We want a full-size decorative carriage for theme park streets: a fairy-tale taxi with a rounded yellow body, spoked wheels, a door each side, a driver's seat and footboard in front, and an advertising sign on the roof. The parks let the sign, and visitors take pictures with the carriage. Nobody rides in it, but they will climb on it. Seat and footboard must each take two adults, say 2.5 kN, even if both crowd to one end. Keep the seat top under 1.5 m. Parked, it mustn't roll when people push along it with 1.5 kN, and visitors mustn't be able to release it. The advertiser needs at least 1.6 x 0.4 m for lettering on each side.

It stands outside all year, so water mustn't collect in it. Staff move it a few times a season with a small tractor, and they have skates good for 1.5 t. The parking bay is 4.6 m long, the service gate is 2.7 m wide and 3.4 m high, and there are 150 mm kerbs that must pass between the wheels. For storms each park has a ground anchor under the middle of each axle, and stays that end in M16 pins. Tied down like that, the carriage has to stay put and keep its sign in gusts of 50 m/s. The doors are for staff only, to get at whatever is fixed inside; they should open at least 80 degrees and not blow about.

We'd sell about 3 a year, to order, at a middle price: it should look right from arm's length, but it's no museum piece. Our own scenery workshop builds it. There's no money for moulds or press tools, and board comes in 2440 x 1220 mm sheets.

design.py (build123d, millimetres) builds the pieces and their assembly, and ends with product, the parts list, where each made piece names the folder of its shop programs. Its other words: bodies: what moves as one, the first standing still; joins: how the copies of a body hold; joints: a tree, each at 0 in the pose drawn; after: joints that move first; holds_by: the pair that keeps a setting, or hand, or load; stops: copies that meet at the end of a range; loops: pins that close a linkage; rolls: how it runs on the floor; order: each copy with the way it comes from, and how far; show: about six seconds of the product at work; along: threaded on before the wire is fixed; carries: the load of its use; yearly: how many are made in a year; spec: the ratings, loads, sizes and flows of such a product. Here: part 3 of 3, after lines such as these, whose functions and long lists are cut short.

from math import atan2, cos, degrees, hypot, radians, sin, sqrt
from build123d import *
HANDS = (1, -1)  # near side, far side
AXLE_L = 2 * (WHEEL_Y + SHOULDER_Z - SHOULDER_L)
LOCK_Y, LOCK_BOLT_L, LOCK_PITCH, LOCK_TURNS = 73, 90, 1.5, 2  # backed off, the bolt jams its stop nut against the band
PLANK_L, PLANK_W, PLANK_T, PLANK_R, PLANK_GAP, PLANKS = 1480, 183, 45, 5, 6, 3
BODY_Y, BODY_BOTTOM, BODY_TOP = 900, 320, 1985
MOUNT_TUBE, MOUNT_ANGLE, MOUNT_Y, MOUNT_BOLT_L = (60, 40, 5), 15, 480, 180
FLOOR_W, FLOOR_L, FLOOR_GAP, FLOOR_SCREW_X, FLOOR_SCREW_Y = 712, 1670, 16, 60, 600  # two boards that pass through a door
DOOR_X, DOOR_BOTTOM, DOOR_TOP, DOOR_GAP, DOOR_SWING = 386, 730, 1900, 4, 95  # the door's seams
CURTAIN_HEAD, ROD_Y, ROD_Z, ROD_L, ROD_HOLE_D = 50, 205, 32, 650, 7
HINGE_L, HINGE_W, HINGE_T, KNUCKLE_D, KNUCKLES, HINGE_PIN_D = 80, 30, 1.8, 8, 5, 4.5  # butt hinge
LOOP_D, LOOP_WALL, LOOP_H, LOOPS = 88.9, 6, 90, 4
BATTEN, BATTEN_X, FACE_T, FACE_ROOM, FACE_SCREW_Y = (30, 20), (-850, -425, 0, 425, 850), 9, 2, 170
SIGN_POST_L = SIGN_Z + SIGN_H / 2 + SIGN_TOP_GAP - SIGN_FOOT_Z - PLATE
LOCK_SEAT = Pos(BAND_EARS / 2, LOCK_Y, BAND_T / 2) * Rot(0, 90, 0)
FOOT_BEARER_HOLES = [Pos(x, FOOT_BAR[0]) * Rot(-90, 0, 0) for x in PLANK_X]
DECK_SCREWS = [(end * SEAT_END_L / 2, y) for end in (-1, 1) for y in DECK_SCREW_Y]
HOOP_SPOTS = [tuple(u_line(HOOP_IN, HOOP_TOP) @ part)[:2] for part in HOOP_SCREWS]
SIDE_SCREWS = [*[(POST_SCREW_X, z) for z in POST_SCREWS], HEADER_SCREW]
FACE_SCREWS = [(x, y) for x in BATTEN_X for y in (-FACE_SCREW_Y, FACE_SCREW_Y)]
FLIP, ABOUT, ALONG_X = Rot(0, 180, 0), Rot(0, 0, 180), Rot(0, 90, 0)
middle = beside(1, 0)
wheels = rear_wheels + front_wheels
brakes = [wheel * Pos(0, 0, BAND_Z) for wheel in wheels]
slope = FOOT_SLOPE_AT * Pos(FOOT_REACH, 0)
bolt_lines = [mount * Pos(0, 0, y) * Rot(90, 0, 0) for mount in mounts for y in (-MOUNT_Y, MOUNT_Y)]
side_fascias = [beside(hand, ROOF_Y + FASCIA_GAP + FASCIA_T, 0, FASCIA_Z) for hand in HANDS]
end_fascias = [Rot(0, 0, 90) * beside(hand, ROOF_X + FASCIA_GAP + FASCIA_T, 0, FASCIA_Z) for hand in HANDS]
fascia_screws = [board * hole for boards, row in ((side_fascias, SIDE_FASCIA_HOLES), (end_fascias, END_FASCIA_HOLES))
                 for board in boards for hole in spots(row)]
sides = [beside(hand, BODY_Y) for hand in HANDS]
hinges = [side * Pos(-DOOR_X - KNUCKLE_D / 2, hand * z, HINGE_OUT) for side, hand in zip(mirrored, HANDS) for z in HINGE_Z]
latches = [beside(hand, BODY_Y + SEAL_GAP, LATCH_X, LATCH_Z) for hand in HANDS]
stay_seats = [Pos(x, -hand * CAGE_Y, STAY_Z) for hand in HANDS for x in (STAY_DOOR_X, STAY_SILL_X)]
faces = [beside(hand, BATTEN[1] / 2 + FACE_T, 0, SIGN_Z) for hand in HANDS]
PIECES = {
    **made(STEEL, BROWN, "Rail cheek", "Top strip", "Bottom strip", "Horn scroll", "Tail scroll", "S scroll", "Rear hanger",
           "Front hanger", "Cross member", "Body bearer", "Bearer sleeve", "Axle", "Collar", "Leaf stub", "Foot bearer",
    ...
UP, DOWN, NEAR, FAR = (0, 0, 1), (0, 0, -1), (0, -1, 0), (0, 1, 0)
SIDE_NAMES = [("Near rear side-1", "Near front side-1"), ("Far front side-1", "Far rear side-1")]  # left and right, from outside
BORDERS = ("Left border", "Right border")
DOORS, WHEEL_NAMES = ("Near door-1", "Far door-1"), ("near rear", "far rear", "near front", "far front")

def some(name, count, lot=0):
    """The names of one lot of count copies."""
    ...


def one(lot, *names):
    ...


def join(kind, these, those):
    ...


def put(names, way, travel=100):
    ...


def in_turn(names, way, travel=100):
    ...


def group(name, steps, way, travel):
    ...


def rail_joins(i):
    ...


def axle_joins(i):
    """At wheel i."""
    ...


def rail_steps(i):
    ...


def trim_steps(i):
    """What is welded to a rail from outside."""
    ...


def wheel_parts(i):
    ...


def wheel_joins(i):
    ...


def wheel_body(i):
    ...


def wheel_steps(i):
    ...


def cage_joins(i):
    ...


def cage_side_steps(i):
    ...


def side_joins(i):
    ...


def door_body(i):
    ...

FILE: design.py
def door_steps(i):
    out, along, nuts = sides[i].z_axis.direction, sides[i].x_axis.direction, some("Rod nut", 2, i)
    box = [*in_turn(one(i, "Backing box", "Plaque"), out), put(some("Curtain", 2, i), out), put(one(i, "Curtain rod"), along, ROD_L),
           put(nuts[:1], along, 30), put(nuts[1:], -along, 30)]
    door = [*in_turn([DOORS[i], *one(i, "Window pane", "Window frame")], out), *group(f"window box {i + 1}", box, -out, 100),
            put(some("Box screw", 4, i), -out), put(some("Moving leaf", 2, i), (-1, 0, 0), 40), put(some("Door screw", 6, i), (-1, 0, 0), 40),
            put(one(i, "Latch housing", "Latch lever"), out), put(one(i, "Latch nut", "Door seal"), -out)]
    return [{"group": DOORS[i][:-2], "steps": door + in_turn(one(i, "Tongue", "Tongue screw"), -out)},
            {"put": ["@" + DOORS[i][:-2]], "path": [(20, 0, 0), out * 250]}, put(some("Hinge pin", 2, i), UP, HINGE_L + 5)]

def stay_steps(i):
    """Through the opening that the side's front half will close."""
    out, washers = sides[i].z_axis.direction, some("Friction washer", 4, i)
    way_in = [out * -200, (0, 0, 700), (620, 0, 0), out * 600]
    stack = [washers[::2], one(i, "Stay"), washers[1::2], some("Wave washer", 2, i), some("Stay screw", 2, i)]
    return [{"put": one(i, "Stay bracket"), "path": way_in}, put(some("Bracket screw", 2, i), out, 40),
            *[{"put": names, "path": [(0, 0, 30), *way_in]} for names in stack]]


def side_steps(i):
    """The rear half goes on first with its door hung, and slides forward so that the tongue passes behind its keeper."""
    out, steps = sides[i].z_axis.direction, []
    under_eave = [out * 42, (0, 0, -60), out * 200]
    for k in (3 * i, 1 + i):
        side, rear = SIDE_NAMES[i][k % 2], k == 3 * i
        parts = in_turn([side, *one(i, BORDERS[k % 2]), *one(k, "Lobed pane", "Lattice", "Lobed frame")], out)
        if rear:
            parts += [put(some("Fixed leaf", 2, i), (1, 0, 0), 40), put(some("Jamb screw", 6, i), (1, 0, 0), 40), *door_steps(i)]
        steps += [{"group": side[:-2], "steps": parts}, {"put": ["@" + side[:-2]], "path": [(-20, 0, 0)] * rear + under_eave},
                  put(some("Side screw", len(SIDE_SCREWS), k) + some("Border screw", len(HOOP_SPOTS), k), out, 40), *stay_steps(i) * rear]
    return steps


def sign_joins(i):
    post, loops = one(i, "Sign post"), some("Sign loop", LOOPS, i)
    return [*join("weld", post, one(i, "Sign foot") + loops), *join("weld", one(i, "Sign stile"), loops + some("Sign rail", 2)),
            *join("weld", one(i, "Sign rail"), some("Sign batten", len(BATTEN_X))), *join("glue", post, one(i, "Finial"))]


CHASSIS_STEPS = [
    *group("near rail", rail_steps(0), UP, 100), put(some("Cross member", 2) + some("Body bearer", 2), FAR),
    *[step for i, line in enumerate(bolt_lines[::2]) for step in (put(some("Bearer sleeve", 2, i), line), put(some("Body pad", 2, i), line * FLIP))],
    *group("far rail", rail_steps(1), FAR, 100), put(some("Axle", 2), NEAR, AXLE_L), *trim_steps(0), *trim_steps(1),
    *group("seat frame", [put(some("Seat end", 2), UP), put(some("Seat rail", 2), UP), put(some("Seat curl", 4)[::2], DOWN)], UP, 200)]
CAGE_STEPS = [
    *cage_side_steps(0), put(some("Cross tube", 8) + some("Mount tube", 2) + some("Floor tube", 2), FAR),
    put(some("Mount sleeve", 2), bolt_lines[0]), put(some("Mount sleeve", 2, 1), bolt_lines[2]),
    *group("far frame", cage_side_steps(1), FAR, 100), put(["Ridge-1"], UP), put(some("Ridge cap", 2), UP),
    put(["Belly skin-1"], DOWN, 500), put(["End skin-1"], (1, 0, 0), 500), put(["End skin-2"], (-1, 0, 0), 500),
    *in_turn(some("Roof half", 2), UP, 200), put(some("Sign pad", 2), UP)]
MOUNT_STEPS = [step for i, mount in enumerate(bolt_lines[::2]) for step in (
    put(some("Mount washer", 4, i)[::2], mount), put(some("Mount bolt", 2, i), mount, MOUNT_BOLT_L),
    put(some("Mount washer", 4, i)[1::2], mount * FLIP), put(some("Mount nut", 2, i), mount * FLIP))]
FLOOR_STEPS = [{"put": one(i, "Floor"), "path": [(0, 0, 50), (-hand * (FLOOR_GAP + FLOOR_W) / 2, 0, 0), (0, -2 * BODY_Y, 0)]}
               for i, hand in enumerate(HANDS)]
FASCIA_STEPS = [
    put(some("Fascia spacer", len(fascia_screws)), UP),
    *[put(one(i, "End fascia"), place) for i, place in enumerate(end_fascias)],
    *[put(one(i, "Side fascia"), place) for i, place in enumerate(side_fascias)],
    *[step for i, screw in enumerate(fascia_screws) for step in (
        put(one(i, "Fascia screw"), screw), {"put": one(i, "Fascia nut"), "path": [screw.z_axis.direction * -15, (0, 0, -80)]})]]
SIGN_STEPS = [
    put(some("Sign rail", 2), NEAR), put(some("Sign stile", 2), NEAR), put(some("Sign batten", len(BATTEN_X)), NEAR),
    put(some("Sign loop", 2 * LOOPS), NEAR), put(some("Sign post", 2), UP, SIGN_POST_L), put(some("Sign foot", 2), DOWN),
    *[step for i, face in enumerate(faces) for step in (put(one(i, "Sign face"), face), put(some("Face screw", len(FACE_SCREWS), i), face))]]

product = {
    "name": "Show carriage",
    "yearly": 3,
    "pieces": PIECES,

    "bodies": {
        "carriage": [],
        **{f"{name} wheel": wheel_body(i) for i, name in enumerate(WHEEL_NAMES)},
        **{f"{name} lock": one(i, "Lock bolt", "Stop nut") for i, name in enumerate(WHEEL_NAMES)},
        **{f"{name} door": door_body(i) for i, name in enumerate(("near", "far"))},
        **{f"{name} lever": one(i, "Latch lever", "Tongue", "Tongue screw") for i, name in enumerate(("near", "far"))},
        **{f"{name} stay": one(i, "Stay") for i, name in enumerate(("near", "far"))},
    },
    # Welds are MIG, unbroken along rails and ridge and round the skins; the stainless spindles take a fillet and two plug welds of 309L.
    # Glue is polyurethane sealant, in which the screwed sides are bedded; the cushion takes contact glue, and its cover staples as well
    "joins": [*[pair for i in (0, 1) for joins in (rail_joins, cage_joins, side_joins, sign_joins) for pair in joins(i)],
              *[pair for i in range(4) for pair in axle_joins(i) + wheel_joins(i)],
              *join("glue", ["Cushion board-1"], ["Cushion foam-1", "Cushion cover-1"])],
    # A spanner works the lock bolts, so that visitors can't. A band is drawn as made, with its bolt just seated: 1.5 turns more
    # spring it shut, and at 25 Nm it holds 250 Nm. The hubs' tails are left in zinc primer
    "joints": [
        *[{"name": f"{name} wheel", "type": "hinge", "on": "carriage", "moves": f"{name} wheel", "at": wheels[i].position, "axis": FAR,
           "after": {f"{name} lock": 360 * LOCK_TURNS}, "holds_by": one(i, "Brake band", "Hub")} for i, name in enumerate(WHEEL_NAMES)],
        *[{"name": f"{name} lock", "type": "screw", "on": "carriage", "moves": f"{name} lock", "at": (brake * LOCK_SEAT).position,
           "axis": brake.x_axis.direction, "pitch": LOCK_PITCH, "range": [0, 360 * LOCK_TURNS]} for name, brake in zip(WHEEL_NAMES, brakes)],
        *[{"name": f"{name} door", "type": "hinge", "on": "carriage", "moves": f"{name} door", "at": hinges[2 * i].position, "axis": (0, 0, -HANDS[i]),
           "range": [0, DOOR_SWING], "after": {f"{name} lever": 90}, "holds_by": [*one(i, "Stay"), *one(4 * i + 3, "Friction washer")]}
          for i, name in enumerate(("near", "far"))],
        *[{"name": f"{name} lever", "type": "hinge", "on": f"{name} door", "moves": f"{name} lever", "at": latches[i].position, "axis": FAR,
           "range": [0, 90], "holds_by": one(i, "Latch lever", "Latch housing")} for i, name in enumerate(("near", "far"))],
        *[{"name": f"{name} stay", "type": "hinge", "on": f"{name} door", "moves": f"{name} stay", "at": seat.position, "axis": UP}
          for name, seat in zip(("near", "far"), stay_seats[::2])],
    ],
    "loops": [{"between": [f"{name} stay", "carriage"], "type": "slot", "at": seat.position, "axis": UP, "along": (1, 0, 0)}
              for name, seat in zip(("near", "far"), stay_seats[1::2])],
    "stops": [*[{"joint": f"{name} door", "at": at, "between": pair} for i, name in enumerate(("near", "far"))
                for at, pair in ((0, one(i, "Door seal", "Sill")), (DOOR_SWING, one(i, "Stay") + one(2 * i + 1, "Stay screw")))],
              *[{"joint": f"{name} lock", "at": at, "between": one(i, piece, "Brake band")} for i, name in enumerate(WHEEL_NAMES)
                for at, piece in ((0, "Lock bolt"), (360 * LOCK_TURNS, "Stop nut"))]],
    # The front axle is fixed: the carriage is towed straight by its anchor lugs, and is turned on skates under its axles
    "rolls": {"along": [1, 0, 0], "wheels": [[f"{name} wheel", wheel_parts(i)[2]] for i, name in enumerate(WHEEL_NAMES)]},
    "carries": [{"on": ["Cushion board-1"], "newtons": 3000}, {"on": some("Foot plank", PLANKS), "newtons": 3000}],
    # Chassis, cage, wheels and sign are dressed, drilled and painted once welded, before anything else goes on them
    "order": [
        *CHASSIS_STEPS, *group("cage", CAGE_STEPS, UP, 1600), *MOUNT_STEPS,
        *FLOOR_STEPS, put(some("Floor screw", 4), UP), *side_steps(0), *side_steps(1), *FASCIA_STEPS,
        *[step for i in range(4) for step in wheel_steps(i)],
        put(some("Foot plank", PLANKS), NEAR, PLANK_L), put(some("Plank screw", 2 * PLANKS), middle * slope * FOOT_BEARER_HOLES[0], 60),
        {"put": ["Seat deck-1"], "path": [(0, 0, 30), (600, 0, 0)]}, put(some("Deck screw", len(DECK_SCREWS)), UP),
        *group("cushion", in_turn(["Cushion board-1", "Cushion foam-1", "Cushion cover-1"], UP, 200), UP, 200),
        {"put": some("Cushion screw", 4), "path": [(0, 0, -80), (400, 0, 0)]},
        *group("sign", SIGN_STEPS, UP, 200), *[put(some(name, 8), UP) for name in ("Sign washer", "Spring washer", "Sign bolt")],
        put(some("Finial", 2), UP),
    ],
    "show": [
        {"move": {"near lever": 90}, "seconds": 0.5}, {"move": {"near door": 80}, "seconds": 1}, {"move": {"near door": 0}, "seconds": 1},
        {"move": {"near lever": 0}, "seconds": 0.5},
        {"move": {f"{name} lock": 360 * LOCK_TURNS for name in WHEEL_NAMES}, "seconds": 0.5}, {"move": {"roll": 1800}, "seconds": 3},
    ],
    "spec": {"size": [4140, 2380, 3015], "grams": 1290000,
             "loads": [{"on": "Sign face-1", "newtons": 3000, "way": FAR}, {"on": "Anchor lug-1", "newtons": 12000, "way": (0, 2, -1)}]},
}
